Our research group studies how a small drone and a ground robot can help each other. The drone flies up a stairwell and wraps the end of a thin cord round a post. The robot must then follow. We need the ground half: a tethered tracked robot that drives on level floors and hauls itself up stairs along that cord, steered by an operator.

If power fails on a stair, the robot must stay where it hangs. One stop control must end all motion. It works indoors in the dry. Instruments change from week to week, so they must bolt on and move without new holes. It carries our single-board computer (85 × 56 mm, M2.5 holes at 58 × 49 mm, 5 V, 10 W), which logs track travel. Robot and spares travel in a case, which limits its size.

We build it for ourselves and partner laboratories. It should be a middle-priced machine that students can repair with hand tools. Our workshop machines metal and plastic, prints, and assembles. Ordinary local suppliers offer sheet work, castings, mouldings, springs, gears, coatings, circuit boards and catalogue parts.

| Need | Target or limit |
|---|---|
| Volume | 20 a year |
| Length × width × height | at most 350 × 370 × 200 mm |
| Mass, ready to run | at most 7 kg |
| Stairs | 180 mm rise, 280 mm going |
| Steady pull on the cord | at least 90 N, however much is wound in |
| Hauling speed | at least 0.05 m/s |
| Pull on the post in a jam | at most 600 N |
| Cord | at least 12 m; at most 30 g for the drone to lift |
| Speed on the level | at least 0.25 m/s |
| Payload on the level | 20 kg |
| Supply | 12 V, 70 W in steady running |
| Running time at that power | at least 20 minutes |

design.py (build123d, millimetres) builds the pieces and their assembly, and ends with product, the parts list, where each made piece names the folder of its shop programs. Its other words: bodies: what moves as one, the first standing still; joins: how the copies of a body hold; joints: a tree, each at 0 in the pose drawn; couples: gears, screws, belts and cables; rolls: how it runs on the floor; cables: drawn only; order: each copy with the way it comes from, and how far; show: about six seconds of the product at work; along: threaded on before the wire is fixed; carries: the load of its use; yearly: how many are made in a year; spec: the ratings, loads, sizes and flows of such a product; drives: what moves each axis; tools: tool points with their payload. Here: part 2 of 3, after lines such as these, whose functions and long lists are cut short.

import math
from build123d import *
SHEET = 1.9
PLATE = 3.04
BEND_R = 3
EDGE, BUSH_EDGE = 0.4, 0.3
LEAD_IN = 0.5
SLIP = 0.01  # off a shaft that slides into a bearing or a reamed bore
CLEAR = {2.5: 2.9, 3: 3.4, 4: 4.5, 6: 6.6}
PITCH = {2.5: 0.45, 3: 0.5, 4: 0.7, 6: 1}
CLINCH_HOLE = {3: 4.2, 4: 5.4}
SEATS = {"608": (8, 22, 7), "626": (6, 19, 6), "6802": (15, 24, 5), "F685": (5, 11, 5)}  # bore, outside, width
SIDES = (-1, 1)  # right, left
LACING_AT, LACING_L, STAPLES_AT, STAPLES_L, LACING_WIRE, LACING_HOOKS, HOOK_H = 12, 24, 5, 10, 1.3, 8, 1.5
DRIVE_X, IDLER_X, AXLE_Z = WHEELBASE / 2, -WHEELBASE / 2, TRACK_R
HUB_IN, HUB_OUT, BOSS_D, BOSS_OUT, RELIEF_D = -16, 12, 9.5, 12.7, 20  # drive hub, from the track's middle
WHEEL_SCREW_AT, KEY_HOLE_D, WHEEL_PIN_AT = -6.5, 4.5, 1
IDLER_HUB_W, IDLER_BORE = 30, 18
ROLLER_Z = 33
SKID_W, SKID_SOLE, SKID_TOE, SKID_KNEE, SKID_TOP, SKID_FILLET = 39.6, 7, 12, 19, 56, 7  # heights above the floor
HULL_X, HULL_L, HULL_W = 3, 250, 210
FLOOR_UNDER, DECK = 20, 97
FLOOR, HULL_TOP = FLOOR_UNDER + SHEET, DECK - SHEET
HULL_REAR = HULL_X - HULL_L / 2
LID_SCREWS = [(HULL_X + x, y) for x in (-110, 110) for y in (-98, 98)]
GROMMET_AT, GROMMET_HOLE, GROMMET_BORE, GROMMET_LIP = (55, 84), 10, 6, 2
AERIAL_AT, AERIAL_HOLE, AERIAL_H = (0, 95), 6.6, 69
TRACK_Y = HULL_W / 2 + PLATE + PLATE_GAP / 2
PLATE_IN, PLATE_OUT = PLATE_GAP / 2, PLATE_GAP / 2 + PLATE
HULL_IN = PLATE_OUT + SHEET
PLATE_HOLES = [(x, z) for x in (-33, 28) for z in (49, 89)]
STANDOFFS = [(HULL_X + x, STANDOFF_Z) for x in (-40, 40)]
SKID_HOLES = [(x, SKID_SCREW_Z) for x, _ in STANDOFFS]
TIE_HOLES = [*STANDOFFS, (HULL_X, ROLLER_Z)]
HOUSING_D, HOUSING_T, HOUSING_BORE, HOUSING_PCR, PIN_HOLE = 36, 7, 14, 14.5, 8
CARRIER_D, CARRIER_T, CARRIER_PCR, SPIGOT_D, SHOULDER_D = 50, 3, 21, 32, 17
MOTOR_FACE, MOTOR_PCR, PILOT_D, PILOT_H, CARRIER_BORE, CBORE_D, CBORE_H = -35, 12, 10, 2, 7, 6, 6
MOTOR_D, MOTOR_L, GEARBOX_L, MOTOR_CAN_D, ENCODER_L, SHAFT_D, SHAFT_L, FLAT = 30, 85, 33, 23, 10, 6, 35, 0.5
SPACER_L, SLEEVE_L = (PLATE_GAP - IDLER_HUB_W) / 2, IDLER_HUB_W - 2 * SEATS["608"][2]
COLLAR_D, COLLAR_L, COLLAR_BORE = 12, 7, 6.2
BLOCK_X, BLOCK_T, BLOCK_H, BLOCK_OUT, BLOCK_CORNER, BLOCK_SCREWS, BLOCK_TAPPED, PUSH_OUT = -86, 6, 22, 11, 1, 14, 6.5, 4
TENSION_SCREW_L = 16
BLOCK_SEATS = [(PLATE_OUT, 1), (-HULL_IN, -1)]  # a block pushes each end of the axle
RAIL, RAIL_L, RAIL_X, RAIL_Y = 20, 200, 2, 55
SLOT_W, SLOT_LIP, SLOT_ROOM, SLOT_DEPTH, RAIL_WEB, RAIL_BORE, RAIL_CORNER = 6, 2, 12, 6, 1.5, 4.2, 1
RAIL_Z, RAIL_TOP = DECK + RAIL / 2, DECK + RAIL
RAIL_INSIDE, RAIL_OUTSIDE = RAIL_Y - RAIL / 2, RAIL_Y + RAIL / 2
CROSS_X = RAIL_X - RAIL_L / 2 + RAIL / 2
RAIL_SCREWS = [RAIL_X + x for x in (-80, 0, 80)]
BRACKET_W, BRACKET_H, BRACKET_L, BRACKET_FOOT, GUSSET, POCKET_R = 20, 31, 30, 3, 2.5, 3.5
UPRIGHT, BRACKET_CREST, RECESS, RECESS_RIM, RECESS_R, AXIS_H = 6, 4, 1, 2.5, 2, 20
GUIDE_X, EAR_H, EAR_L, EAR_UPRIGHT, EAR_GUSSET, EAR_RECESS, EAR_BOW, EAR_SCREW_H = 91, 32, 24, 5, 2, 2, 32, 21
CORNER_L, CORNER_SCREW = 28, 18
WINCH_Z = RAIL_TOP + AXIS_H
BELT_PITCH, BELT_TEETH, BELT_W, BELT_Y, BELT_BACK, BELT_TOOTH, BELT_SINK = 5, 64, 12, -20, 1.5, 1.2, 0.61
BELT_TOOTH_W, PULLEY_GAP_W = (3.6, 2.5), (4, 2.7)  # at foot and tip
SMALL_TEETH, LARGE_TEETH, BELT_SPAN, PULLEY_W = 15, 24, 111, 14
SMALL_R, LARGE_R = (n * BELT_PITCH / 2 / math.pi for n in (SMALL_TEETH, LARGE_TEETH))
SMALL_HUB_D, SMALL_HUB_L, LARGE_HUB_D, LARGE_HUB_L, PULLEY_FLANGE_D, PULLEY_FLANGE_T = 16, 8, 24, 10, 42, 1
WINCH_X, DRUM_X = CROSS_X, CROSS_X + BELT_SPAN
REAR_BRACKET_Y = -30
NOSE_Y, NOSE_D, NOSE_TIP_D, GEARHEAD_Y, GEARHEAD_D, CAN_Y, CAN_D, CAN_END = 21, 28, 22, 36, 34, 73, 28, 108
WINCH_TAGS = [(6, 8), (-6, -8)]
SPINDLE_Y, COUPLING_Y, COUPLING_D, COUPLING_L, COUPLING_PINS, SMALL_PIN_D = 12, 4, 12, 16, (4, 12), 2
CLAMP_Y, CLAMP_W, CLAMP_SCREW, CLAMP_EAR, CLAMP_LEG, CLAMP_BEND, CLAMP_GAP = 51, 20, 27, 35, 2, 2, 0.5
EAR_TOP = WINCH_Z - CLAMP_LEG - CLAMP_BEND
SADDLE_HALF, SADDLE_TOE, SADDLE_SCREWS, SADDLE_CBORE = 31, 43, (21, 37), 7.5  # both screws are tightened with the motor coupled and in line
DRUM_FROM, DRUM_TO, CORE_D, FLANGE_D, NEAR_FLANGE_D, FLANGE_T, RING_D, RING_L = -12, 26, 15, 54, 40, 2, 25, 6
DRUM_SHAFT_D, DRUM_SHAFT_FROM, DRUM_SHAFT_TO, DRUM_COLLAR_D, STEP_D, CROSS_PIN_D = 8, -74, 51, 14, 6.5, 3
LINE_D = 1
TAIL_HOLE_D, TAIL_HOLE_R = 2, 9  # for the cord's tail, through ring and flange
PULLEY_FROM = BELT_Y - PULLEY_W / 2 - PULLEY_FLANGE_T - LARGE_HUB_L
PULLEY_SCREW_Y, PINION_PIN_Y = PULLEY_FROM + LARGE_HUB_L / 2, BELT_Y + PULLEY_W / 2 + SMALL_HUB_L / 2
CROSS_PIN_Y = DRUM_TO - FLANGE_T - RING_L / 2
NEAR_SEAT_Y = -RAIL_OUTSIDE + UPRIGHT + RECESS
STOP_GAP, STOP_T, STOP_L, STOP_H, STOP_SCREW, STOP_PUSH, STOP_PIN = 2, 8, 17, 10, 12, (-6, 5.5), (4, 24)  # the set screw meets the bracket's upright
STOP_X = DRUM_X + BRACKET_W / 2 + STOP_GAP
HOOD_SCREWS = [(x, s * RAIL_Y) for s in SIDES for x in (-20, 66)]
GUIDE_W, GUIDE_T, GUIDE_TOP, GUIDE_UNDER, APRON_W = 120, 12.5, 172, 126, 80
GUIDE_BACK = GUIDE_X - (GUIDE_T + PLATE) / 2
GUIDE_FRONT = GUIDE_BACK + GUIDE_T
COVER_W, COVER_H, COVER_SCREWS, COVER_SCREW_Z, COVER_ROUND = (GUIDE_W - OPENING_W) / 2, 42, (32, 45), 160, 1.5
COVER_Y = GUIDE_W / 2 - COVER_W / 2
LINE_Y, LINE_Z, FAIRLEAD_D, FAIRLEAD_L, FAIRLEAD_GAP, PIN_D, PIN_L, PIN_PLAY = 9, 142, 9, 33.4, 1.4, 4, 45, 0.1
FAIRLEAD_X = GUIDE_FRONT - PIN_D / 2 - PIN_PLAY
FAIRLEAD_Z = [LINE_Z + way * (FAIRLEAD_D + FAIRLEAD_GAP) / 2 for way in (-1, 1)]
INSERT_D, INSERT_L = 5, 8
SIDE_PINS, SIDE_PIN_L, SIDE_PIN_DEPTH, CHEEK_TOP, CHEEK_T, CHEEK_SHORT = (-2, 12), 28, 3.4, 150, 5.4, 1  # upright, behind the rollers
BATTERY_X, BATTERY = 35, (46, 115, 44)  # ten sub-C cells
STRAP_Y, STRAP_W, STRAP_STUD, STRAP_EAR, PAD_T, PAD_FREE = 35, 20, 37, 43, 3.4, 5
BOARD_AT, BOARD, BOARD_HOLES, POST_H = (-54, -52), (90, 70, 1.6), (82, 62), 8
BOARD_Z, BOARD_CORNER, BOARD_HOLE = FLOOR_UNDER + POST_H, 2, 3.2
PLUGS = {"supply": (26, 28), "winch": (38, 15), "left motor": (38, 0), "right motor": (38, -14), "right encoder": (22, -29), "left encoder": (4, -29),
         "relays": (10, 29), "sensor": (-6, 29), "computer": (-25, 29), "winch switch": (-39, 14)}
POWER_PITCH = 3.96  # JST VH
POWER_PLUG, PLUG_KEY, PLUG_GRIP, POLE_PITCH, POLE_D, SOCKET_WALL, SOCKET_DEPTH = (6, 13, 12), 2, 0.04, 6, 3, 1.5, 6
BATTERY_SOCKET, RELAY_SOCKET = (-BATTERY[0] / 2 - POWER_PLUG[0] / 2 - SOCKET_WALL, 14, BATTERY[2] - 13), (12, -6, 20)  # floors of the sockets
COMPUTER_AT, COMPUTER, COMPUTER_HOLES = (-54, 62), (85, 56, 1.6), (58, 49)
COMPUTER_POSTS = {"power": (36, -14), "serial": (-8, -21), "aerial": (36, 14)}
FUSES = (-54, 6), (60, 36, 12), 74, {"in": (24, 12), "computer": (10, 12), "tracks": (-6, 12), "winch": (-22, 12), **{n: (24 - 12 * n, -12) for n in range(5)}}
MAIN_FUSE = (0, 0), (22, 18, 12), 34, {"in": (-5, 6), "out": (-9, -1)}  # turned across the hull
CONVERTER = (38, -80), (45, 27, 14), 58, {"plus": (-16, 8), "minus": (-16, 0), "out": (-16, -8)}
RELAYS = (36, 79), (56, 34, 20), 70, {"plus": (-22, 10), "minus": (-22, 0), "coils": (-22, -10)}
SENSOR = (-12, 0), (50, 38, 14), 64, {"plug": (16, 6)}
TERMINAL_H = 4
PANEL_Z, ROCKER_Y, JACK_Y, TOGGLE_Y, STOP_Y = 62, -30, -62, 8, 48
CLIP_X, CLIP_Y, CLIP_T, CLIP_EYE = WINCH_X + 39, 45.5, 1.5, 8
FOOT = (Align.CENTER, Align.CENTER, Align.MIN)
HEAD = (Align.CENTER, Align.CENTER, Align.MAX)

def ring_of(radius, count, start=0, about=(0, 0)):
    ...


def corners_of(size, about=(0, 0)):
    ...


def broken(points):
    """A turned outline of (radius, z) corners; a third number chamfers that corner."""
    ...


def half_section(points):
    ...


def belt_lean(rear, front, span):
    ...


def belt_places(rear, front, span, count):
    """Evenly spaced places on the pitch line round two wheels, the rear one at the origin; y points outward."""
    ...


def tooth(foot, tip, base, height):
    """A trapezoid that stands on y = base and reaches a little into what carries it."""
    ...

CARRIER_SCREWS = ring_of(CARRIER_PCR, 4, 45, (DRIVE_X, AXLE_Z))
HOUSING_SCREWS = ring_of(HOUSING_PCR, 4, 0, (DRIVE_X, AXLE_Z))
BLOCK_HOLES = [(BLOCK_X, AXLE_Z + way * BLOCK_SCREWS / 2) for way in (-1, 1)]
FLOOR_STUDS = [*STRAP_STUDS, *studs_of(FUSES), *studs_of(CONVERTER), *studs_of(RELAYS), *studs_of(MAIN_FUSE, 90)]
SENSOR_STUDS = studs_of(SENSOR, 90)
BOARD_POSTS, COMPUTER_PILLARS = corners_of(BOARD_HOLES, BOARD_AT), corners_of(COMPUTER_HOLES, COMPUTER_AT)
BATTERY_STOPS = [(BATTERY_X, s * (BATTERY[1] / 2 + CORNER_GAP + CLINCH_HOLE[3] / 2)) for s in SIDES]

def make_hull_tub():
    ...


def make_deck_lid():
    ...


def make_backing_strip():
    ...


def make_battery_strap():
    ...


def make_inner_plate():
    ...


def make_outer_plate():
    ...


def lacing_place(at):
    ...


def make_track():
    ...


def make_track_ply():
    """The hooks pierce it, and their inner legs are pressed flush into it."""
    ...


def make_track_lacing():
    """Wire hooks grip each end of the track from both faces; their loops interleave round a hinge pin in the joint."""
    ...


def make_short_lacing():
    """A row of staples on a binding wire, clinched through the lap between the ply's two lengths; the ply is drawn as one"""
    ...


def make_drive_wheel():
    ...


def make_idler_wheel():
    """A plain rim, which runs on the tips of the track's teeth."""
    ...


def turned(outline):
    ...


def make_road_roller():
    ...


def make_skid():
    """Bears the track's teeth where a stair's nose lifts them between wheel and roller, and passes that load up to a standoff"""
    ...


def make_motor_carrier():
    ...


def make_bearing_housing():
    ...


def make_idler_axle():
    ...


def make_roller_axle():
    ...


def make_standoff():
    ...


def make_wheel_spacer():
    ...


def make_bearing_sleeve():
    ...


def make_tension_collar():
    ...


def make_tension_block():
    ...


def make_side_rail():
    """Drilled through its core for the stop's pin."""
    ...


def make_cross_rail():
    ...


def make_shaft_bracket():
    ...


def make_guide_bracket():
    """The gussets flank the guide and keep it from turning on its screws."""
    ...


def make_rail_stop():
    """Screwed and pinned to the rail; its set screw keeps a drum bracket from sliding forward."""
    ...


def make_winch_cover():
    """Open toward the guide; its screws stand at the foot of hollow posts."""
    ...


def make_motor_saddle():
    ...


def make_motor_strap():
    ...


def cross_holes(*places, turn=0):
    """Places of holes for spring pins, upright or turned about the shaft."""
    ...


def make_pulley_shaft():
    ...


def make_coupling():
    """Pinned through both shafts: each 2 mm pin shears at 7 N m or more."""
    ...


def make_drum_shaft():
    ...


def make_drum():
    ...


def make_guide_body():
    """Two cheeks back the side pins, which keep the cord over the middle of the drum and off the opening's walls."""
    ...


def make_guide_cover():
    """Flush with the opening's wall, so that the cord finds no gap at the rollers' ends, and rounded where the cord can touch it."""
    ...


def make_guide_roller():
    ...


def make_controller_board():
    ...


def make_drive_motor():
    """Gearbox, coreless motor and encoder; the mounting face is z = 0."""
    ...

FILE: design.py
def make_drive_shaft():
    with BuildPart() as shaft:
        with Locations((0, 0, -10)):
            Cylinder((SHAFT_D - SLIP) / 2, SHAFT_L + 10, align=FOOT)
        chamfer(shaft.edges().sort_by(Axis.Z)[-1], EDGE)
        with Locations((0, SHAFT_D - FLAT, SHAFT_L)):
            Box(SHAFT_D, SHAFT_D, 15, align=HEAD, mode=Mode.SUBTRACT)
    return shaft.part


def make_winch_motor():
    """Planetary gearhead and can motor with its vents and two tags; z is the robot's y."""
    head, can = GEARHEAD_D / 2, CAN_D / 2
    with BuildPart() as motor:
        revolve(half_section([(0, GEARHEAD_Y), (head, GEARHEAD_Y, 1), (head, CAN_Y - 9), (head - 0.5, CAN_Y - 8.5), (head, CAN_Y - 8), (head, CAN_Y, 1), (can, CAN_Y),
                              (can, CAN_END, 1), (5, CAN_END), (5, CAN_END + 3, 0.5), (0, CAN_END + 3)]), Axis.Z)
        with Locations(*[(x, -z, CAN_END) for x, z in WINCH_TAGS]):
            Box(3, 1, 4, align=FOOT)
        for angle in (-45, 135):
            with Locations(Rot(0, 0, angle) * Pos(can, 0, CAN_END - 10)):
                Box(6, 13, 3, mode=Mode.SUBTRACT)
            with Locations(Rot(0, 0, angle) * Pos(can, 0, CAN_Y + 6) * Rot(0, 90, 0)):
                Hole(1.2, 3)
    return motor.part


def make_winch_nose():
    """Holds the slip clutch and, after it, the spindle lock, as on a cordless screwdriver."""
    spindle = SHAFT_D / 2 + 0.03
    return turned([(NOSE_TIP_D / 2, NOSE_Y), (NOSE_D / 2 - 1, NOSE_Y + 3), (NOSE_D / 2 + 1, GEARHEAD_Y), (spindle, GEARHEAD_Y), (spindle, NOSE_Y + 4), (8, NOSE_Y + 4), (8, NOSE_Y)])


def make_nose_ring():
    return turned([(8, NOSE_Y - 1), (NOSE_TIP_D / 2, NOSE_Y - 1, 0.4), (NOSE_TIP_D / 2, NOSE_Y), (8, NOSE_Y)])


def make_winch_spindle():
    with BuildPart() as spindle:
        with Locations((0, 0, SPINDLE_Y)):
            Cylinder((SHAFT_D - SLIP) / 2, GEARHEAD_Y - SPINDLE_Y, align=FOOT)
        with Locations(*cross_holes(COUPLING_Y + COUPLING_PINS[1])):
            Hole(SMALL_PIN_D / 2)
    return spindle.part


def make_belt():
    lean = belt_lean(SMALL_R, LARGE_R, BELT_SPAN)
    with BuildPart() as belt:
        with BuildSketch():
            for more, mode in ((BELT_BACK - BELT_SINK, Mode.ADD), (-BELT_SINK, Mode.SUBTRACT)):
                small, large = SMALL_R + more, LARGE_R + more
                on = lambda x, r, way: (x - r * math.sin(lean), way * r * math.cos(lean))
                with BuildLine():
                    ThreePointArc(on(0, small, 1), (-small, 0), on(0, small, -1))
                    ThreePointArc(on(BELT_SPAN, large, 1), (BELT_SPAN + large, 0), on(BELT_SPAN, large, -1))
                    for way in (-1, 1):
                        Line(on(0, small, way), on(BELT_SPAN, large, way))
                make_face(mode=mode)
            with Locations(*belt_places(SMALL_R, LARGE_R, BELT_SPAN, BELT_TEETH)):
                Polygon(*tooth(*BELT_TOOTH_W, -BELT_SINK, -BELT_TOOTH), align=None)
        extrude(amount=BELT_W / 2, both=True)
    return belt.part


def pulley(teeth, x, outline):
    """An AT5 pulley on the axis at x, its gaps in step with the belt's teeth."""
    radius = teeth * BELT_PITCH / 2 / math.pi
    meshing = min((place.position for place in belt_places(SMALL_R, LARGE_R, BELT_SPAN, BELT_TEETH)), key=lambda p: abs(p.Y) + abs(abs(p.X - x) - radius))
    with BuildPart(mode=Mode.PRIVATE) as piece:
        revolve(half_section(outline), Axis.Z)
        with BuildSketch(Plane.XY.offset(BELT_Y)):
            with PolarLocations(radius, teeth, math.degrees(math.atan2(meshing.Y, meshing.X - x))):
                Polygon(*tooth(*PULLEY_GAP_W, -BELT_SINK, -BELT_TOOTH - 0.1), align=None, rotation=-90)
        extrude(amount=PULLEY_W / 2, both=True, mode=Mode.SUBTRACT)
    return piece.part


def make_motor_pulley():
    near, far, rim, hub, bore = BELT_Y - PULLEY_W / 2, BELT_Y + PULLEY_W / 2, SMALL_R - BELT_SINK, SMALL_HUB_D / 2, SHAFT_D / 2
    outline = [(bore, near), (rim, near), (rim, far), (hub, far), (hub, far + SMALL_HUB_L, EDGE), (bore, far + SMALL_HUB_L)]
    with BuildPart() as piece:
        add(pulley(SMALL_TEETH, 0, outline))
        with Locations(*cross_holes(PINION_PIN_Y)):
            Hole(SMALL_PIN_D / 2)
    return piece.part


def make_drum_pulley():
    near, far, rim, hub, bore, flange = BELT_Y - PULLEY_W / 2, BELT_Y + PULLEY_W / 2, LARGE_R - BELT_SINK, LARGE_HUB_D / 2, DRUM_SHAFT_D / 2, PULLEY_FLANGE_D / 2
    outline = [(bore, PULLEY_FROM), (hub, PULLEY_FROM, LEAD_IN), (hub, near - PULLEY_FLANGE_T), (flange, near - PULLEY_FLANGE_T), (flange, near), (rim, near),
               (rim, far), (flange, far), (flange, far + PULLEY_FLANGE_T), (bore, far + PULLEY_FLANGE_T)]
    with BuildPart() as piece:
        add(pulley(LARGE_TEETH, BELT_SPAN, outline))
        with Locations(Pos(0, -hub, PULLEY_SCREW_Y) * Rot(90, 0, 0)):
            Hole(4 / 2, hub)
        with Locations(*cross_holes(PULLEY_SCREW_Y, turn=90)):
            Hole(CROSS_PIN_D / 2)
    return piece.part


def make_wound_line():
    """Its tail passes through the large flange to an eye spliced round the steel shaft"""
    start, core = DRUM_FROM + FLANGE_T, CORE_D / 2
    turns = round((DRUM_TO - FLANGE_T - RING_L - start) / LINE_D)
    with BuildPart() as line:
        with BuildSketch(Plane.XZ):
            with BuildLine():
                for k in range(turns):
                    ThreePointArc((core + 0.7, start + k * LINE_D), (core + LINE_D, start + (k + 0.5) * LINE_D), (core + 0.7, start + (k + 1) * LINE_D))
                Polyline((core + 0.7, start), (core, start), (core, start + turns * LINE_D), (core + 0.7, start + turns * LINE_D))
            make_face()
        revolve(axis=Axis.Z)
        eye, tail, behind = (DRUM_SHAFT_D + LINE_D) / 2 + 0.1, TAIL_HOLE_R - (TAIL_HOLE_D - LINE_D) / 2 + 0.1, DRUM_TO + LINE_D / 2 + 0.1
        with Locations((-tail, 0, behind + 0.2)):
            Cylinder(LINE_D / 2, FLANGE_T + RING_L + 2 * LINE_D, align=HEAD)
        with Locations((0, 0, behind)):
            Torus(eye, LINE_D / 2, rotation=(0, 0, 90))
            with Locations(Pos(-eye, 0) * Rot(0, -90, 0)):
                Cylinder(0.45 * LINE_D, tail - eye, align=FOOT)
    return line.part


def make_corner_bracket():
    """Die-cast 2028 corner bracket for 20 series rail."""
    with BuildPart() as bracket:
        with BuildSketch():
            Polygon((0, 0), (CORNER_L, 0), (CORNER_L, BRACKET_FOOT), (BRACKET_FOOT, CORNER_L), (0, CORNER_L), align=None)
        extrude(amount=RAIL / 2, both=True)
        with Locations((BRACKET_FOOT, BRACKET_FOOT, 0)):
            Box(CORNER_L, CORNER_L, RAIL - 2 * GUSSET, align=(Align.MIN, Align.MIN, Align.CENTER), mode=Mode.SUBTRACT)
        with Locations(Pos(CORNER_SCREW, BRACKET_FOOT) * Rot(-90, 0, 0), Pos(BRACKET_FOOT, CORNER_SCREW) * Rot(0, 90, 0)):
            Hole(CLEAR[4] / 2, BRACKET_FOOT)
    return bracket.part


def make_slot_nut():
    """M4 nut for the 6 mm slot, which runs along x; z = 0 is the rail's face."""
    half = [(3.2, -5.1), (4.5, -3.8), (4.5, -SLOT_LIP), (2.9, -SLOT_LIP), (2.9, -0.5)]
    with BuildPart() as nut:
        with BuildSketch(Plane.YZ):
            Polygon(*half, *[(-y, z) for y, z in half[::-1]], align=None)
        extrude(amount=4.8, both=True)
        Hole(4 / 2)
    return nut.part


def plug_section(less=0):
    """One corner is cut off, so that it goes in one way only."""
    with BuildSketch(mode=Mode.PRIVATE) as section:
        Rectangle(POWER_PLUG[0] - less, POWER_PLUG[1] - less)
        chamfer(section.vertices().sort_by_distance(POWER_PLUG[:2])[0], PLUG_KEY)
    return section.sketch


def make_power_plug():
    with BuildPart() as piece:
        extrude(plug_section(), amount=POWER_PLUG[2])
        with GridLocations(0, POLE_PITCH, 1, 2):
            Hole(POLE_D / 2)
    return piece.part


def with_socket(case, floor):
    with BuildPart() as unit:
        add(case)
        with Locations(Pos(floor) * Pos(0, 0, SOCKET_DEPTH)):
            Box(POWER_PLUG[0] + 2 * SOCKET_WALL, POWER_PLUG[1] + 2 * SOCKET_WALL, SOCKET_DEPTH + SOCKET_WALL, align=HEAD)
        extrude(Pos(floor) * plug_section(PLUG_GRIP), amount=SOCKET_DEPTH, mode=Mode.SUBTRACT)
    return unit.part


def make_battery():
    with BuildPart() as pack:
        with BuildSketch():
            RectangleRounded(*BATTERY[:2], 11)
        extrude(amount=BATTERY[2])
    return with_socket(pack.part, BATTERY_SOCKET)


def make_battery_pad():
    """The strap squeezes it by a third."""
    with BuildPart() as pad:
        Box(BATTERY[0] - 2 * BEND_R, STRAP_W, PAD_FREE, align=HEAD)
    return pad.part


def make_boxed_unit(unit, fuses=()):
    """A case on two ears, with its terminals on top."""
    _, size, span, terminals = unit
    with BuildPart() as box:
        with BuildSketch():
            RectangleRounded(span + 10, size[1] - 10, 3)
            with Locations((-span / 2, 0), (span / 2, 0)):
                Circle(CLEAR[3] / 2, mode=Mode.SUBTRACT)
        extrude(amount=SHEET)
        with BuildSketch():
            RectangleRounded(*size[:2], 2)
        extrude(amount=size[2])
        with Locations(*[(x, y, size[2]) for x, y in terminals.values()]):
            Box(4, 4, TERMINAL_H, align=FOOT)
        for x in fuses:
            with Locations((x, 0, size[2])):
                Box(4, 11, 8, align=FOOT)
    return box.part


def make_computer():
    with BuildPart() as computer:
        with BuildSketch():
            RectangleRounded(*COMPUTER[:2], 3)
            with Locations(*corners_of(COMPUTER_HOLES)):
                Circle(CLEAR[2.5] / 2, mode=Mode.SUBTRACT)
        extrude(amount=COMPUTER[2])
        with Locations((0, 0, COMPUTER[2])):
            with Locations((4, 3)):
                Box(36, 32, 3, align=FOOT)
                with GridLocations(0, 5, 1, 7):
                    Box(36, 1.5, 12, align=FOOT)
            with Locations((-33.5, -9), (-33.5, 9)):
                Box(17, 14, 14, align=FOOT)
            with Locations(*COMPUTER_POSTS.values()):
                Box(8, 6, TERMINAL_H, align=FOOT)
    return computer.part


def make_rocker_switch():
    with BuildPart() as switch:
        Box(19, 12.7, 11, align=HEAD)
        Box(21, 15, 2, align=FOOT)
        with BuildSketch(Plane.XZ):
            Polygon((-8.3, 2), (8.3, 2), (8.3, 5.1), (-8.3, 2.2), align=None)
        extrude(amount=5, both=True)
        with Locations((-3.5, 0, -11), (3.5, 0, -11)):
            Box(0.8, 4.8, 6.1, align=HEAD)
    return switch.part


def make_charging_socket():
    return turned([(0, -13), (3.25, -13), (3.25, -8), (4, -8), (4, 0), (5, 0), (5, 2), (2.85, 2), (2.85, -7), (1, -7), (1, 1), (0, 1)])


def make_toggle_switch():
    with BuildPart() as switch:
        with Locations((0, 0, -SHEET)):
            Box(13, 8, 10, align=HEAD)
            Cylinder(3, 8, align=FOOT)
            Cylinder(1.5, 17, align=FOOT)
            with Locations((-4, 0, -10), (4, 0, -10)):
                Box(2, 0.8, 5, align=HEAD)
    return switch.part


def make_stop_button():
    with BuildPart() as button:
        revolve(half_section([(0, -26), (7.5, -26), (7.5, -10), (8, -10), (8, 0), (10, 0), (10, 4), (6, 4), (6, 9), (12, 9), (12, 16, 3), (0, 16)]), Axis.Z)
        with Locations(*[(x, y, -26) for x, y in corners_of((8, 8))]):
            Box(2.8, 0.8, 6, align=HEAD)
    return button.part


def make_aerial():
    return turned([(0, -9), (3, -9), (3, 0), (4.5, 0), (4.5, 3), (2, 6), (0.9, 12), (0.9, AERIAL_H), (0, AERIAL_H)])


def make_grommet():
    bore, hole = GROMMET_BORE / 2, GROMMET_HOLE / 2
    rim, top = hole + GROMMET_LIP, SHEET + GROMMET_LIP
    return turned([(bore, -GROMMET_LIP, 0.5), (rim, -GROMMET_LIP, 0.8), (rim, 0), (hole, 0), (hole, SHEET), (rim, SHEET), (rim, top, 0.8), (bore, top, 0.5)])


def make_cable_clip():
    with BuildPart() as clip:
        Box(8, 9, CLIP_T, align=FOOT)
        Box(7, 9, CLIP_EYE + 3.5, align=FOOT)
        with Locations(Pos(0, 0, CLIP_EYE) * Rot(90, 0, 0)):
            Hole(1.35)
    return clip.part


def make_cable_tie():
    """Drawn tight round the three leads; it bears on the grommet when they are pulled."""
    with BuildPart() as tie:
        Cylinder(GROMMET_BORE / 2 + 1, 2.5, align=HEAD)
        with Locations((0, GROMMET_BORE / 2 + 2.5, 0)):
            Box(4.5, 4.5, 2.5, align=HEAD)
        Hole(GROMMET_BORE / 2)
    return tie.part


# Standard parts

def screw(outline, key, top, depth):
    with BuildPart() as piece:
        revolve(half_section(outline), Axis.Z)
        with BuildSketch(Plane.XY.offset(top)):
            RegularPolygon(key / 2, 6, major_radius=False)
        extrude(amount=-depth, mode=Mode.SUBTRACT)
    return piece.part


def shank(d, length):
    return [(0, -length), (d / 2, -length, 0.12 * d), (d / 2, 0)]


def make_cap_screw(d, length):
    head, key = {2.5: (4.5, 2), 3: (5.5, 2.5), 4: (7, 3)}[d]
    return screw([*shank(d, length), (head / 2, 0), (head / 2, d, 0.1 * d), (0, d)], key, d, 0.55 * d)


def make_button_screw(d, length):
    head, high, key = 1.9 * d, 0.55 * d, {3: 2, 4: 2.5}[d]
    with BuildPart() as piece:
        with BuildSketch(Plane.XZ):
            with BuildLine():
                Polyline((0.39 * d, high), (0, high), *broken([*shank(d, length), (head / 2, 0)]), (head / 2, 0.15 * high))
                RadiusArc((0.39 * d, high), (head / 2, 0.15 * high), 1.1 * d)
            make_face()
        revolve(axis=Axis.Z)
        with BuildSketch(Plane.XY.offset(high)):
            RegularPolygon(key / 2, 6, major_radius=False)
        extrude(amount=-0.35 * d, mode=Mode.SUBTRACT)
    return piece.part


def make_set_screw(d, length):
    return screw([*shank(d, length), (0, 0)], d / 2, 0, 0.39 * length)


def make_nut(d, flats_across, high, collar=0):
    with BuildPart() as nut:
        with BuildSketch():
            RegularPolygon(flats_across / 2, 6, major_radius=False)
        extrude(amount=high)
        corner = flats_across * 0.58
        revolve(half_section([(0, 0), (corner, 0, 0.07 * flats_across), (corner, high, 0.07 * flats_across), (0, high)]), Axis.Z, mode=Mode.INTERSECT)
        if collar:
            with Locations((0, 0, high)):
                Cone(0.47 * flats_across, 0.4 * flats_across, collar, align=FOOT)
        Hole(d / 2)
    return nut.part


def make_ring(bore, outside, high, start=0):
    return turned([(bore / 2, start), (outside / 2, start), (outside / 2, start + high), (bore / 2, start + high)])


def make_clinch_nut(d):
    body, high = {3: (6.3, 1.5), 4: (7.9, 2)}[d]
    return turned([(d / 2, -0.9), (CLINCH_HOLE[d] / 2, -0.9), (CLINCH_HOLE[d] / 2, 0), (body / 2, 0), (body / 2, high), (d / 2, high)])


def make_stud():
    return turned([(0, 0), (1.5, 0), (1.5, 10, 0.36), (0, 10)])


def make_dowel(d, length):
    return turned([(0, 0), (d / 2, 0, d / 10), (d / 2, length, d / 10), (0, length)])


def make_spring_pin(d, length):
    """ISO 8752; free it is 0.4 over its hole, and is drawn nearly closed"""
    with BuildPart() as pin:
        Cylinder(d / 2 + 0.04, length, align=FOOT)
        chamfer(pin.edges().filter_by(GeomType.CIRCLE), BUSH_EDGE)
        Hole(0.3 * d)
        Box(0.3, d, length, align=(Align.CENTER, Align.MIN, Align.MIN), mode=Mode.SUBTRACT)
    return pin.part


def race_of(name):
    bore, outside, _ = SEATS[name]
    return bore + 0.32 * (outside - bore)


def make_inner_ring(name):
    return make_ring(SEATS[name][0], race_of(name), SEATS[name][2])


def make_outer_ring(name):
    return make_ring(race_of(name) + 0.6, *SEATS[name][1:])


def ball_row(play):
    r, width = race_of("F685") / 2 + play, SEATS["F685"][2]
    return [(r, width), (r, width - 1.5 + play), (r + 1, width - 1.5 + play), (r + 1, 1.5 - play), (r, 1.5 - play), (r, 0)]


def make_flanged_inner():
    bore, _, width = SEATS["F685"]
    return turned([(bore / 2, 0), (bore / 2, width), *ball_row(0)])


def make_flanged_outer():
    _, outside, width = SEATS["F685"]
    return turned([(outside / 2 + 0.75, 0), (outside / 2 + 0.75, RECESS), (outside / 2, RECESS), (outside / 2, width), *ball_row(0.05)])


# Places

def across(x, y, z, way=1):
    """z points along the robot's y, or against it."""
    return Pos(x, y, z) * Rot(-90 * way, 0, 0)


def gear(side, x, z, out=0, way=1):
    """In a track unit, measured outward from the track's middle; z points outward, or inward."""
    return across(x, side * (TRACK_Y + out), z, side * way)


def upright(y, thickness=0):
    """For what is drawn in x and height, with its middle at y."""
    return across(0, y + thickness / 2, 0, -1)


def on_rear_wall(y, out=0, way=1):
    return Location(Plane((HULL_REAR - out, y, PANEL_Z), x_dir=(0, 1, 0), z_dir=(-way, 0, 0)))


def facing(origin, normal, along):
    return Location(Plane(origin, x_dir=along, z_dir=normal))


def forward(x, y=0, z=0, way=1):
    return facing((x, y, z), (way, 0, 0), (0, 1, 0))


FLIP = Rot(180, 0, 0)
TRACKS = [Pos(0, 0, AXLE_Z) * upright(s * TRACK_Y) * Rot(0, 0, 90 - 90 * s) for s in SIDES]
FREE_WHEELS = [(s, x, z) for s in SIDES for x, z in ((IDLER_X, AXLE_Z), (HULL_X, ROLLER_Z))]
SHAFT_BRACKETS = [Pos(DRUM_X, -RAIL_OUTSIDE, RAIL_TOP), Pos(DRUM_X, RAIL_INSIDE, RAIL_TOP), Pos(WINCH_X, REAR_BRACKET_Y, RAIL_TOP) * Rot(0, 0, 180)]
GUIDE_BRACKETS = [Pos(GUIDE_X, s * RAIL_OUTSIDE, RAIL_TOP) * Rot(0, 0, 90 + 90 * s) for s in SIDES]
WINCH_BEARINGS = [across(DRUM_X, NEAR_SEAT_Y, WINCH_Z, -1), across(DRUM_X, RAIL_INSIDE, WINCH_Z), across(WINCH_X, REAR_BRACKET_Y, WINCH_Z, -1)]
WINCH_AXIS, DRUM_AXIS = across(WINCH_X, 0, WINCH_Z), across(DRUM_X, 0, WINCH_Z)
FOOT_SEATS = [place * Pos(0, RAIL / 2) * Rot(0, 0, turn) for place, turn in zip(SHAFT_BRACKETS + GUIDE_BRACKETS, (0, 0, 90, 0, 0))]
SADDLE_SEATS = [Pos(WINCH_X + x, RAIL_Y, RAIL_TOP) for x in SADDLE_SCREWS]
STOP_SEATS = [Pos(STOP_X + STOP_SCREW, s * RAIL_Y, RAIL_TOP) for s in SIDES]
HOOD_SEATS = [Pos(x, y, RAIL_TOP) for x, y in HOOD_SCREWS]
RAIL_SEATS = [Pos(x, s * RAIL_Y, DECK) * FLIP for s in SIDES for x in RAIL_SCREWS]
CORNER_X = CROSS_X + RAIL / 2
CORNER_SEATS = [*(facing((CORNER_X + CORNER_SCREW, s * RAIL_INSIDE, RAIL_Z), (0, -s, 0), (1, 0, 0)) for s in SIDES),
                *(forward(CORNER_X, s * (RAIL_INSIDE - CORNER_SCREW), RAIL_Z) for s in SIDES)]
CLIP_SEAT = Pos(CLIP_X, CLIP_Y, RAIL_TOP + BRACKET_FOOT)
BATTERY_PLUG, WINCH_PLUG = Pos(BATTERY_X, 0, FLOOR) * Pos(BATTERY_SOCKET), Pos(*RELAYS[0], FLOOR) * Pos(RELAY_SOCKET)
SKID_SEATS = [Pos(x, s * (TRACK_Y - PLATE_IN + SKID_W / 2)) * Rot(0, 0, 180 * (x < HULL_X)) * upright(0) for s in SIDES for x, _ in STANDOFFS]


def on_flat(axis, y, shaft_d, length):
    """A set screw that stands on a shaft's flat."""
    return axis * Pos(0, FLAT - shaft_d / 2 - length, y) * Rot(90, 0, 0)


def through(axis, y, length, turn=0):
    """A spring pin across a shaft."""
    return axis * cross_holes(y, turn=turn)[0] * Pos(0, 0, -length / 2)


if __name__ == "__main__":
    cap = {size: make_cap_screw(*size) for size in ((2.5, 6), (3, 8), (3, 10), (3, 16), (3, 25), (4, 8), (4, 10), (4, 12), (4, 16))}
    button = {size: make_button_screw(*size) for size in ((3, 8), (3, 10), (4, 8))}
    grub = {size: make_set_screw(*size) for size in ((4, 8), (4, 10))}
    inner = {name: make_inner_ring(name) for name in SEATS} | {"F685": make_flanged_inner()}
    outer = {name: make_outer_ring(name) for name in SEATS} | {"F685": make_flanged_outer()}
    clinch_m3, clinch_m4, stud, slot_nut = make_clinch_nut(3), make_clinch_nut(4), make_stud(), make_slot_nut()
    lock_m3, lock_m6 = make_nut(3, 5.5, 2.4, 1.6), make_nut(6, 10, 5.2, 1.8)
    thin_m6, board_post, computer_post = make_nut(6, 10, 3), make_ring(3, CLINCH_HOLE[3], POST_H), make_ring(2.5, CLINCH_HOLE[3], POST_H)
    inner_plate, outer_plate, track, ply = make_inner_plate(), make_outer_plate(), make_track(), make_track_ply()
    lacing, staples, skid = make_track_lacing(), make_short_lacing(), make_skid()
    drive_wheel, idler_wheel, road_roller, wheel_pin = make_drive_wheel(), make_idler_wheel(), make_road_roller(), make_dowel(SHAFT_D, 22)
    carrier, housing, drive_motor, drive_shaft = make_motor_carrier(), make_bearing_housing(), make_drive_motor(), make_drive_shaft()
    idler_axle, roller_axle, standoff = make_idler_axle(), make_roller_axle(), make_standoff()
    spacer, sleeve, collar, block = make_wheel_spacer(), make_bearing_sleeve(), make_tension_collar(), make_tension_block()
    side_rail, strip, corner_bracket = make_side_rail(), make_backing_strip(), make_corner_bracket()
    shaft_bracket, guide_bracket = make_shaft_bracket(), make_guide_bracket()
    rail_stop, stop_pin = make_rail_stop(), make_spring_pin(*STOP_PIN)
    cover, guide_roller, guide_pin, insert = make_guide_cover(), make_guide_roller(), make_dowel(PIN_D, PIN_L), make_ring(4, INSERT_D, INSERT_L, -INSERT_L)
    side_pin, coupling_pin, hub_pin = make_dowel(PIN_D, SIDE_PIN_L), make_spring_pin(SMALL_PIN_D, COUPLING_D), make_spring_pin(CROSS_PIN_D, LARGE_HUB_D)
    battery_strap, battery_pad, power_plug = make_battery_strap(), make_battery_pad(), make_power_plug()

    assembly = Compound(children=[
        Pos(0, 0, 0) * make_hull_tub(),  # Hull tub-1
        Pos(0, 0, HULL_TOP) * make_deck_lid(),  # Deck lid-1
        *[Pos(x, y, HULL_TOP - SHEET) * FLIP * clinch_m4 for x, y in LID_SCREWS],  # Lip nut
        *[Pos(x, y, DECK) * button[4, 8] for x, y in LID_SCREWS],  # Lid screw
        *[gear(s, x, z, -HULL_IN, -1) * clinch_m3 for s in SIDES for x, z in PLATE_HOLES + CARRIER_SCREWS],  # Wall nut
        *[upright(s * (HULL_W + PLATE) / 2, PLATE) * inner_plate for s in SIDES],  # Inner plate
        *[gear(s, x, z, -PLATE_IN) * button[3, 8] for s in SIDES for x, z in PLATE_HOLES],  # Plate screw
        *[upright(s * (TRACK_Y + PLATE_IN + PLATE / 2), PLATE) * outer_plate for s in SIDES],  # Outer plate
        *[place * track for place in TRACKS],  # Track
        *[place * ply for place in TRACKS],  # Track ply
        *[place * lacing_place(LACING_AT) * lacing for place in TRACKS],  # Track lacing
        *[place * lacing_place(STAPLES_AT) * staples for place in TRACKS],  # Short lacing

        *[gear(s, DRIVE_X, AXLE_Z) * carrier for s in SIDES],  # Motor carrier
        *[gear(s, x, z, CARRIER_T - PLATE_IN) * cap[3, 10] for s in SIDES for x, z in CARRIER_SCREWS],  # Carrier screw
        *[gear(s, DRIVE_X, AXLE_Z, MOTOR_FACE) * drive_motor for s in SIDES],  # Drive motor
        *[gear(s, DRIVE_X, AXLE_Z, MOTOR_FACE) * drive_shaft for s in SIDES],  # Drive shaft
        *[gear(s, x, z, CARRIER_T - PLATE_IN - CBORE_H) * cap[3, 16] for s in SIDES for x, z in ring_of(MOTOR_PCR, 4, 0, (DRIVE_X, AXLE_Z))],  # Motor screw
        *[gear(s, DRIVE_X, AXLE_Z) * drive_wheel for s in SIDES],  # Drive wheel
        *[gear(s, DRIVE_X, AXLE_Z, WHEEL_SCREW_AT) * Pos(0, SHAFT_D / 2 - FLAT + 10) * Rot(-90, 0, 0) * grub[4, 10] for s in SIDES],  # Wheel screw
        *[gear(s, DRIVE_X, AXLE_Z, WHEEL_PIN_AT) * wheel_pin for s in SIDES],  # Wheel pin
        *[gear(s, DRIVE_X, AXLE_Z, HUB_IN) * inner["6802"] for s in SIDES],  # Hub bearing inner
        *[gear(s, DRIVE_X, AXLE_Z, HUB_IN) * outer["6802"] for s in SIDES],  # Hub bearing outer
        *[gear(s, DRIVE_X, AXLE_Z, PLATE_IN, -1) * housing for s in SIDES],  # Bearing housing
        *[gear(s, x, z, PLATE_OUT) * cap[3, 8] for s in SIDES for x, z in HOUSING_SCREWS],  # Housing screw
        *[gear(s, DRIVE_X, AXLE_Z, PLATE_IN - HOUSING_T) * inner["626"] for s in SIDES],  # Pin bearing inner
        *[gear(s, DRIVE_X, AXLE_Z, PLATE_IN - HOUSING_T) * outer["626"] for s in SIDES],  # Pin bearing outer

        *[gear(s, IDLER_X, AXLE_Z) * idler_wheel for s in SIDES],  # Idler wheel
        *[gear(s, IDLER_X, AXLE_Z) * idler_axle for s in SIDES],  # Idler axle
        *[gear(s, HULL_X, ROLLER_Z) * road_roller for s in SIDES],  # Road roller
        *[gear(s, HULL_X, ROLLER_Z) * roller_axle for s in SIDES],  # Roller axle
        *[gear(*at, way * SLEEVE_L / 2, way) * inner["608"] for at in FREE_WHEELS for way in (-1, 1)],  # Wheel bearing inner
        *[gear(*at, way * SLEEVE_L / 2, way) * outer["608"] for at in FREE_WHEELS for way in (-1, 1)],  # Wheel bearing outer
        *[gear(*at, -SLEEVE_L / 2) * sleeve for at in FREE_WHEELS],  # Bearing sleeve
        *[gear(*at, way * IDLER_HUB_W / 2, way) * spacer for at in FREE_WHEELS for way in (-1, 1)],  # Wheel spacer
        *[gear(s, x, z) * standoff for s in SIDES for x, z in STANDOFFS],  # Standoff
        *[gear(s, x, z, -HULL_IN, -1) * cap[4, 12] for s in SIDES for x, z in TIE_HOLES],  # Inner tie screw
        *[gear(s, x, z, PLATE_OUT) * cap[4, 12] for s in SIDES for x, z in TIE_HOLES],  # Outer tie screw
        *[seat * skid for seat in SKID_SEATS],  # Skid
        *[gear(s, x, z, -HULL_IN, -1) * cap[4, 16] for s in SIDES for x, z in SKID_HOLES],  # Skid screw
        *[gear(s, IDLER_X, AXLE_Z, out + way * COLLAR_L, way) * lock_m6 for s in SIDES for out, way in BLOCK_SEATS],  # Axle nut
        *[gear(s, IDLER_X, AXLE_Z, *seat) * collar for s in SIDES for seat in BLOCK_SEATS],  # Tension collar
        *[gear(s, BLOCK_X, AXLE_Z, *seat) * block for s in SIDES for seat in BLOCK_SEATS],  # Tension block
        *[gear(s, x, z, PLATE_IN, -1) * button[3, 8] for s in SIDES for x, z in BLOCK_HOLES],  # Block screw
        *[gear(s, x, z, -PLATE_IN) * button[3, 10] for s in SIDES for x, z in BLOCK_HOLES],  # Inner block screw
        *[forward(IDLER_X + COLLAR_D / 2 + TENSION_SCREW_L, s * (TRACK_Y + out + way * PUSH_OUT), AXLE_Z) * cap[4, TENSION_SCREW_L] for s in SIDES for out, way in BLOCK_SEATS],  # Tension screw

        *[forward(RAIL_X, s * RAIL_Y, RAIL_Z) * side_rail for s in SIDES],  # Side rail
        across(CROSS_X, 0, RAIL_Z) * make_cross_rail(),  # Cross rail-1
        *[Pos(RAIL_X, s * RAIL_Y, HULL_TOP - SHEET) * strip for s in SIDES],  # Backing strip
        *[seat * slot_nut for seat in RAIL_SEATS + CORNER_SEATS + FOOT_SEATS + SADDLE_SEATS + STOP_SEATS + HOOD_SEATS],  # Slot nut
        *[seat * Pos(0, 0, 2 * SHEET) * button[4, 8] for seat in RAIL_SEATS],  # Rail screw
        *[Pos(CORNER_X, s * RAIL_INSIDE, RAIL_Z) * Rot(90 + 90 * s, 0, 0) * corner_bracket for s in SIDES],  # Corner bracket
        *[seat * Pos(0, 0, BRACKET_FOOT) * cap[4, 8] for seat in CORNER_SEATS + FOOT_SEATS + SADDLE_SEATS + STOP_SEATS + HOOD_SEATS],  # Frame screw
        *[place * shaft_bracket for place in SHAFT_BRACKETS],  # Shaft bracket
        *[place * inner["F685"] for place in WINCH_BEARINGS],  # Winch bearing inner
        *[place * outer["F685"] for place in WINCH_BEARINGS],  # Winch bearing outer

        DRUM_AXIS * make_drum_shaft(),  # Drum shaft-1
        DRUM_AXIS * make_drum_pulley(),  # Drum pulley-1
        on_flat(DRUM_AXIS, PULLEY_SCREW_Y, DRUM_SHAFT_D, 8) * grub[4, 8],  # Pulley screw-1
        through(DRUM_AXIS, PULLEY_SCREW_Y, LARGE_HUB_D, 90) * hub_pin,  # Pulley pin-1
        DRUM_AXIS * make_drum(),  # Drum-1
        through(DRUM_AXIS, CROSS_PIN_Y, LARGE_HUB_D) * hub_pin,  # Drum pin-1
        DRUM_AXIS * make_wound_line(),  # Tether-1
        WINCH_AXIS * Pos(0, 0, BELT_Y) * make_belt(),  # Belt-1
        WINCH_AXIS * make_motor_pulley(),  # Motor pulley-1
        through(WINCH_AXIS, PINION_PIN_Y, SMALL_HUB_D) * make_spring_pin(SMALL_PIN_D, SMALL_HUB_D),  # Pinion pin-1
        WINCH_AXIS * make_pulley_shaft(),  # Pulley shaft-1

        WINCH_AXIS * Pos(0, 0, COUPLING_Y) * make_coupling(),  # Coupling-1
        *[through(WINCH_AXIS, COUPLING_Y + z, COUPLING_D) * coupling_pin for z in COUPLING_PINS],  # Coupling pin
        WINCH_AXIS * make_winch_motor(),  # Winch motor-1
        WINCH_AXIS * make_winch_nose(),  # Winch nose-1
        WINCH_AXIS * make_nose_ring(),  # Nose ring-1
        WINCH_AXIS * make_winch_spindle(),  # Winch spindle-1
        Pos(WINCH_X, CLAMP_Y, RAIL_TOP) * make_motor_saddle(),  # Motor saddle-1
        Pos(WINCH_X, CLAMP_Y, WINCH_Z) * make_motor_strap(),  # Motor strap-1
        *[Pos(WINCH_X + way * CLAMP_SCREW, CLAMP_Y, EAR_TOP) * cap[4, 10] for way in (-1, 1)],  # Strap screw
        CLIP_SEAT * make_cable_clip(),  # Cable clip-1
        *[Pos(STOP_X, s * RAIL_Y, RAIL_TOP) * rail_stop for s in SIDES],  # Rail stop
        *[Pos(STOP_X + STOP_T / 2, s * RAIL_Y, RAIL_TOP + STOP_H - STOP_PIN[1]) * stop_pin for s in SIDES],  # Stop pin
        *[forward(STOP_X - STOP_GAP + 10, s * RAIL_Y + STOP_PUSH[0], RAIL_TOP + STOP_PUSH[1]) * grub[4, 10] for s in SIDES],  # Stop screw
        Pos(0, 0, 0) * make_winch_cover(),  # Winch cover-1

        *[place * guide_bracket for place in GUIDE_BRACKETS],  # Guide bracket
        forward(GUIDE_BACK) * make_guide_body(),  # Guide body-1
        *[across(GUIDE_X, s * GUIDE_W / 2, RAIL_TOP + EAR_SCREW_H, s) * insert for s in SIDES],  # Guide insert
        *[across(GUIDE_X, s * (RAIL_OUTSIDE - EAR_RECESS), RAIL_TOP + EAR_SCREW_H, s) * cap[4, 10] for s in SIDES],  # Guide screw
        *[forward(GUIDE_FRONT, s * COVER_Y, GUIDE_TOP - COVER_H / 2) * cover for s in SIDES],  # Guide cover
        *[forward(GUIDE_BACK, s * y, COVER_SCREW_Z, -1) * cap[3, 25] for s in SIDES for y in COVER_SCREWS],  # Cover screw
        *[across(FAIRLEAD_X, -PIN_L / 2, z) * guide_pin for z in FAIRLEAD_Z],  # Guide pin
        *[across(FAIRLEAD_X, -FAIRLEAD_L / 2, z) * guide_roller for z in FAIRLEAD_Z],  # Guide roller
        *[Pos(GUIDE_BACK + SIDE_PIN_DEPTH, y, CHEEK_TOP - SIDE_PIN_L) * side_pin for y in SIDE_PINS],  # Side pin

        Pos(BATTERY_X, 0, FLOOR) * make_battery(),  # Battery-1
        *[Pos(x, y, FLOOR_UNDER) * board_post for x, y in BATTERY_STOPS],  # Battery stop
        *[Pos(BATTERY_X, s * STRAP_Y, FLOOR + BATTERY[2] + PAD_T) * battery_pad for s in SIDES],  # Battery pad
        *[Pos(BATTERY_X, s * STRAP_Y, FLOOR) * battery_strap for s in SIDES],  # Battery strap
        *[Pos(x, y, z) * stud for z, studs in ((FLOOR_UNDER, FLOOR_STUDS), (HULL_TOP, SENSOR_STUDS)) for x, y in studs],  # Stud
        *[Pos(x, y, z + SHEET) * lock_m3 for z, studs in ((FLOOR, FLOOR_STUDS), (DECK, SENSOR_STUDS)) for x, y in studs],  # Stud nut
        *[Pos(x, y, FLOOR_UNDER) * board_post for x, y in BOARD_POSTS],  # Board post
        Pos(*BOARD_AT, BOARD_Z) * make_controller_board(),  # Controller board-1
        *[Pos(x, y, BOARD_Z + BOARD[2]) * cap[3, 8] for x, y in BOARD_POSTS],  # Board screw
        *[Pos(x, y, FLOOR_UNDER) * computer_post for x, y in COMPUTER_PILLARS],  # Computer post
        Pos(*COMPUTER_AT, BOARD_Z) * make_computer(),  # Computer-1
        *[Pos(x, y, BOARD_Z + COMPUTER[2]) * cap[2.5, 6] for x, y in COMPUTER_PILLARS],  # Computer screw
        Pos(*FUSES[0], FLOOR) * make_boxed_unit(FUSES, [FUSES[3][way][0] for way in ("computer", "tracks", "winch")]),  # Fuse block-1
        Pos(*MAIN_FUSE[0], FLOOR) * Rot(0, 0, 90) * make_boxed_unit(MAIN_FUSE, [4]),  # Main fuse-1
        Pos(*CONVERTER[0], FLOOR) * make_boxed_unit(CONVERTER),  # Converter-1
        Pos(*RELAYS[0], FLOOR) * with_socket(make_boxed_unit(RELAYS), RELAY_SOCKET),  # Relay unit-1
        *[seat * power_plug for seat in (BATTERY_PLUG, WINCH_PLUG)],  # Power plug
        Pos(*SENSOR[0], DECK) * Rot(0, 0, 90) * make_boxed_unit(SENSOR),  # Inertial sensor-1
        on_rear_wall(ROCKER_Y) * make_rocker_switch(),  # Main switch-1
        on_rear_wall(JACK_Y) * make_charging_socket(),  # Charging socket-1
        on_rear_wall(JACK_Y, -SHEET, -1) * make_nut(8, 13, 4),  # Socket nut-1
        on_rear_wall(TOGGLE_Y) * make_toggle_switch(),  # Winch switch-1
        on_rear_wall(TOGGLE_Y) * thin_m6,  # Switch nut-1
        on_rear_wall(STOP_Y) * make_stop_button(),  # Stop button-1
        on_rear_wall(STOP_Y, -SHEET, -1) * make_nut(16, 19, 3),  # Stop nut-1
        Pos(*AERIAL_AT, DECK) * make_aerial(),  # Aerial-1
        Pos(*AERIAL_AT, HULL_TOP) * FLIP * thin_m6,  # Aerial nut-1
        Pos(*GROMMET_AT, HULL_TOP) * make_grommet(),  # Grommet-1
        Pos(*GROMMET_AT, HULL_TOP - GROMMET_LIP) * make_cable_tie(),  # Cable tie-1
    ])


# Wiring

def wire(d, colour, *corners):
    """A lead along straight runs, its corners bent to three and a half diameters."""
    points = [Vector(*corner) for corner in corners]
    ways = [(b - a).normalized() for a, b in zip(points, points[1:])]
    through = [(points[0], ways[0])]
    for corner, before, after in zip(points[1:], ways, ways[1:]):
        back = 3.5 * d * math.tan(math.radians(before.get_angle(after)) / 2)
        through += [(corner - before * back, before), (corner + after * back, after)]
    return {"d": d, "finish": colour, "through": [["frame", list(p), list(way)] for p, way in through + [(points[-1], ways[-1])]]}


def over(start, end, height):
    """Up from one terminal, across, and down to the other."""
    return start, (*start[:2], height), (*end[:2], height), end


def from_rear(start, end, reach=-88):
    """Forward from a tag at the rear wall, across, and down to a terminal."""
    return start, (reach, *start[1:]), (*end[:2], start[2]), end


def terminal(unit, name, turn=0, base=FLOOR):
    middle, size, _, terminals = unit
    return tuple((Pos(*middle, base) * Rot(0, 0, turn) * Pos(*terminals[name], size[2] + TERMINAL_H)).position)


def plug(name):
    return BOARD_AT[0] + PLUGS[name][0], BOARD_AT[1] + PLUGS[name][1], BOARD_Z + BOARD[2]


def beside(point, x=0, y=0):
    return point[0] + x, point[1] + y, point[2]


def computer(name):
    return COMPUTER_AT[0] + COMPUTER_POSTS[name][0], COMPUTER_AT[1] + COMPUTER_POSTS[name][1], BOARD_Z + COMPUTER[2] + TERMINAL_H


def rear_tag(y, depth, up=0):
    return HULL_REAR + depth, y, PANEL_Z + up


def to_motor(start, side, up, height):
    """Over the battery to the plug on a drive motor's encoder cap."""
    y = side * (TRACK_Y + MOTOR_FACE - MOTOR_L + ENCODER_L / 2 - 1)
    return start, (*start[:2], height), (DRIVE_X - 32, y, height), (DRIVE_X - 32, y, AXLE_Z + up), (DRIVE_X - MOTOR_D / 2 + 1, y, AXLE_Z + up)


def pole(seat, way):
    """Where a lead's contact, in its way through a power plug, meets the socket."""
    return tuple((seat * Pos(0, way * POLE_PITCH / 2)).position)


def winch_lead(tag, slack, drop, turn_at, end):
    """Down through the grommet, and round a loop under the lid that lets the deck be lifted far enough to pull the plug."""
    start, (x, y, z) = (WINCH_X + tag[0], CAN_END + 4, WINCH_Z + tag[1]), turn_at
    loop = (*drop, z), (drop[0], y, z), turn_at, (x, end[1], z - 8), (*end[:2], z - 8)
    return wire(2.4, YELLOW, start, beside(start, y=14), *slack, (*drop, 112), *loop, end)


RED, BLACK, GREY, YELLOW = "red plastic", "black plastic", "#8c8680 plastic", "#e3dc6a plastic"
TRACKS_PLUS, TRACKS_MINUS, WINCH_MINUS, WINCH_PLUS = (beside(plug("supply"), (k - 1.5) * POWER_PITCH) for k in range(4))
CLIP_AT = CLIP_X, CLIP_Y, RAIL_TOP + BRACKET_FOOT + CLIP_EYE
SENSOR_PLUG = terminal(SENSOR, "plug", 90, DECK)
LINE_OUT, LINE_FALL = 200, -0.07  # the cord runs on to its anchor
B_DROP, SENSOR_DROP, A_DROP = ring_of(1.6, 3, 90, GROMMET_AT)

# Supply rails
#   12 V, 10 A   battery (NiMH, 3 Ah, with its own thermal cut-out) -> main fuse -> main switch -> fuse block; the charging socket lies between fuse and switch
#   12 V, 5 A    fuse -> stop button, pole 1 -> controller board: two DRV8874 bridges, which chop at 2 A each, or at 1 A while the winch hauls -> right and left drive motor; relay coils, through the winch switch
#   12 V, 5 A    fuse -> stop button, pole 2 -> controller board -> relay unit -> plug -> yellow leads -> winch motor, which the relays short at rest; its spindle lock needs no output
#                The winch's return passes a shunt with a sense amplifier on the board: at 3.1 A a latch drops both relays, and below that the microcontroller reads the cord's pull and slack from it
#   12 V, 3 A    fuse -> converter -> 5 V, 4 A -> computer; its aerial hangs on a coaxial lead
#   5 V, 0.3 A   the board's regulator -> microcontroller, sense amplifier, both encoders (interrupt inputs) and inertial sensor (I2C); a serial lead joins board and computer
cables = [
    {"d": LINE_D, "finish": "white nylon", "through": [["frame", [x, LINE_Y, z], [1, 0, slope]] for x, z, slope in (
        (DRUM_X, WINCH_Z + CORE_D / 2 + 1.5 * LINE_D, -0.06), (FAIRLEAD_X, LINE_Z, LINE_FALL), (FAIRLEAD_X + LINE_OUT, LINE_Z + LINE_FALL * LINE_OUT, LINE_FALL))]},
    wire(2.4, RED, *over(pole(BATTERY_PLUG, -1), terminal(MAIN_FUSE, "in", 90), 75)),
    wire(2.4, RED, *from_rear(rear_tag(ROCKER_Y - 3.5, 17.1), terminal(MAIN_FUSE, "out", 90))),
    wire(2.4, BLACK, *over(pole(BATTERY_PLUG, 1), terminal(FUSES, 0), 75)),
    wire(2.4, RED, *from_rear(rear_tag(ROCKER_Y + 3.5, 17.1), terminal(FUSES, "in"))),
    wire(1.6, RED, rear_tag(JACK_Y + 2, 13), rear_tag(JACK_Y + 2, 30), rear_tag(ROCKER_Y - 3.5, 30, 2), rear_tag(ROCKER_Y - 3.5, 17.1, 2)),
    wire(1.6, BLACK, *from_rear(rear_tag(JACK_Y - 2, 13), terminal(FUSES, 4))),
    wire(2, RED, *from_rear(rear_tag(STOP_Y - 4, 32, -4), terminal(FUSES, "tracks"), -72)),
    wire(2, RED, *from_rear(rear_tag(STOP_Y - 4, 32, 4), TRACKS_PLUS, -72)),
    wire(2, BLACK, *over(terminal(FUSES, 1), TRACKS_MINUS, 50)),
    wire(2.4, RED, *from_rear(rear_tag(STOP_Y + 4, 32, -4), terminal(FUSES, "winch"), -76)),
    wire(2.4, RED, *from_rear(rear_tag(STOP_Y + 4, 32, 4), WINCH_PLUS, -66)),
    wire(2.4, BLACK, *over(terminal(FUSES, 3), WINCH_MINUS, 54)),
    *[wire(2.4, colour, *over(beside(plug("winch"), y=way * POWER_PITCH), terminal(RELAYS, name), 84 + 2 * way)) for way, colour, name in ((1, RED, "plus"), (-1, BLACK, "minus"))],
    wire(1.6, RED, *over(terminal(FUSES, "computer"), terminal(CONVERTER, "plus"), 75)),
    wire(1.6, BLACK, *over(terminal(FUSES, 2), terminal(CONVERTER, "minus"), 72)),
    wire(3, BLACK, *over(terminal(CONVERTER, "out"), computer("power"), 87)),
    wire(2.6, GREY, *over(plug("computer"), computer("serial"), 78)),
    wire(2.6, GREY, *over(plug("relays"), terminal(RELAYS, "coils"), 81)),
    *[wire(1.4, GREY, *from_rear(rear_tag(TOGGLE_Y + 4 * way, SHEET + 15), beside(plug("winch switch"), y=1.25 * way), -96 + 2 * way)) for way in (-1, 1)],
    *[wire(1.8, colour, *to_motor(beside(plug(f"{name} motor"), y=2 * way), s, 3 + 2 * way, 77 + 1.5 * way))
      for s, name in zip(SIDES, ("right", "left")) for way, colour in ((1, RED), (-1, BLACK))],
    *[wire(2.4, GREY, *to_motor(plug(f"{name} encoder"), s, -4, 83)) for s, name in zip(SIDES, ("right", "left"))],
    winch_lead(WINCH_TAGS[0], [(-47, 108, 141), (-13, 91, 118), (12, 82, 113)], A_DROP, (74, 22, 82), pole(WINCH_PLUG, -1)),
    winch_lead(WINCH_TAGS[1], [(-78, 119, 132), (-50, 104, 133), (-10, 86, 117), (12, 86, 113)], B_DROP, (77, 27, 78), pole(WINCH_PLUG, 1)),
    wire(2.6, GREY, SENSOR_PLUG, (*SENSOR_PLUG[:2], CLIP_AT[2]), beside(CLIP_AT, y=-12), beside(CLIP_AT, y=20), (-64, 82, 120), (-60, 97, 116), (-35, 97, 114), (-8, 86, 108),
         (*SENSOR_DROP, 108), (*SENSOR_DROP, 81), (*plug("sensor")[:2], 81), plug("sensor")),
    wire(1.4, BLACK, (*AERIAL_AT, DECK - 9), (*AERIAL_AT, 55), (-60, AERIAL_AT[1], 55), (-60, computer("aerial")[1], 55), (*computer("aerial")[:2], 55), computer("aerial")),
]


# The product

def copies(name, *numbers):
    return [f"{name}-{n}" for n in numbers]


def run(name, first, count):
    return copies(name, *range(first, first + count))


def made(material, finish, *names):
    return {name: {"folder": name.lower().replace(" ", "_"), "material": material, "finish": finish} for name in names}


def bought(what, *names, **more):
    return {name: {"bought": what, **more} for name in names}


def screws(what, *names):
    return bought(what, *names, finish="stainless steel")


def spring_pins(size, *names):
    return bought(f"slotted spring pin {size}", *names, finish="blackened steel", material="spring steel")


def thread(d, start, end, male=False, pitch=None):
    return {"male": male, "d": d, "pitch": pitch or PITCH[d], "from": list(start), "to": list(end)}


def put(names, way=None, travel=40, **more):
    return {"put": [names] if isinstance(names, str) else names, **({"from": list(way), "travel": travel} if way else {}), **more}


def lower(names, *moves):
    """Comes down from above, then makes these moves backward."""
    return put(names, path=[*map(list, moves), [0, 0, 100]])


def hinge(name, x, y, z):
    return {"name": name, "type": "hinge", "on": "frame", "moves": name, "at": [x, y, z], "axis": [0, 1, 0]}


def wound_in(length):
    """Angles of the winch and the guide rollers for that length of cord, on the drum's second layer."""
    drum, roller = math.degrees(length / (CORE_D / 2 + 1.5 * LINE_D)), math.degrees(length / (FAIRLEAD_D / 2))
    return {"winch": -round(drum * LARGE_TEETH / SMALL_TEETH), "lower guide roller": -round(roller), "upper guide roller": round(roller)}


def bearing(name, n):
    return [f"{name} bearing inner-{n}", f"{name} bearing outer-{n}"]


UP, DOWN, FRONT, REAR, LEFT, RIGHT = (0, 0, 1), (0, 0, -1), (1, 0, 0), (-1, 0, 0), (0, 1, 0), (0, -1, 0)
HULL_STUDS, DECK_STUDS = run("Stud", 1, len(FLOOR_STUDS)), run("Stud", len(FLOOR_STUDS) + 1, 2)
UNITS = [(1, -1, "right"), (2, 1, "left")]
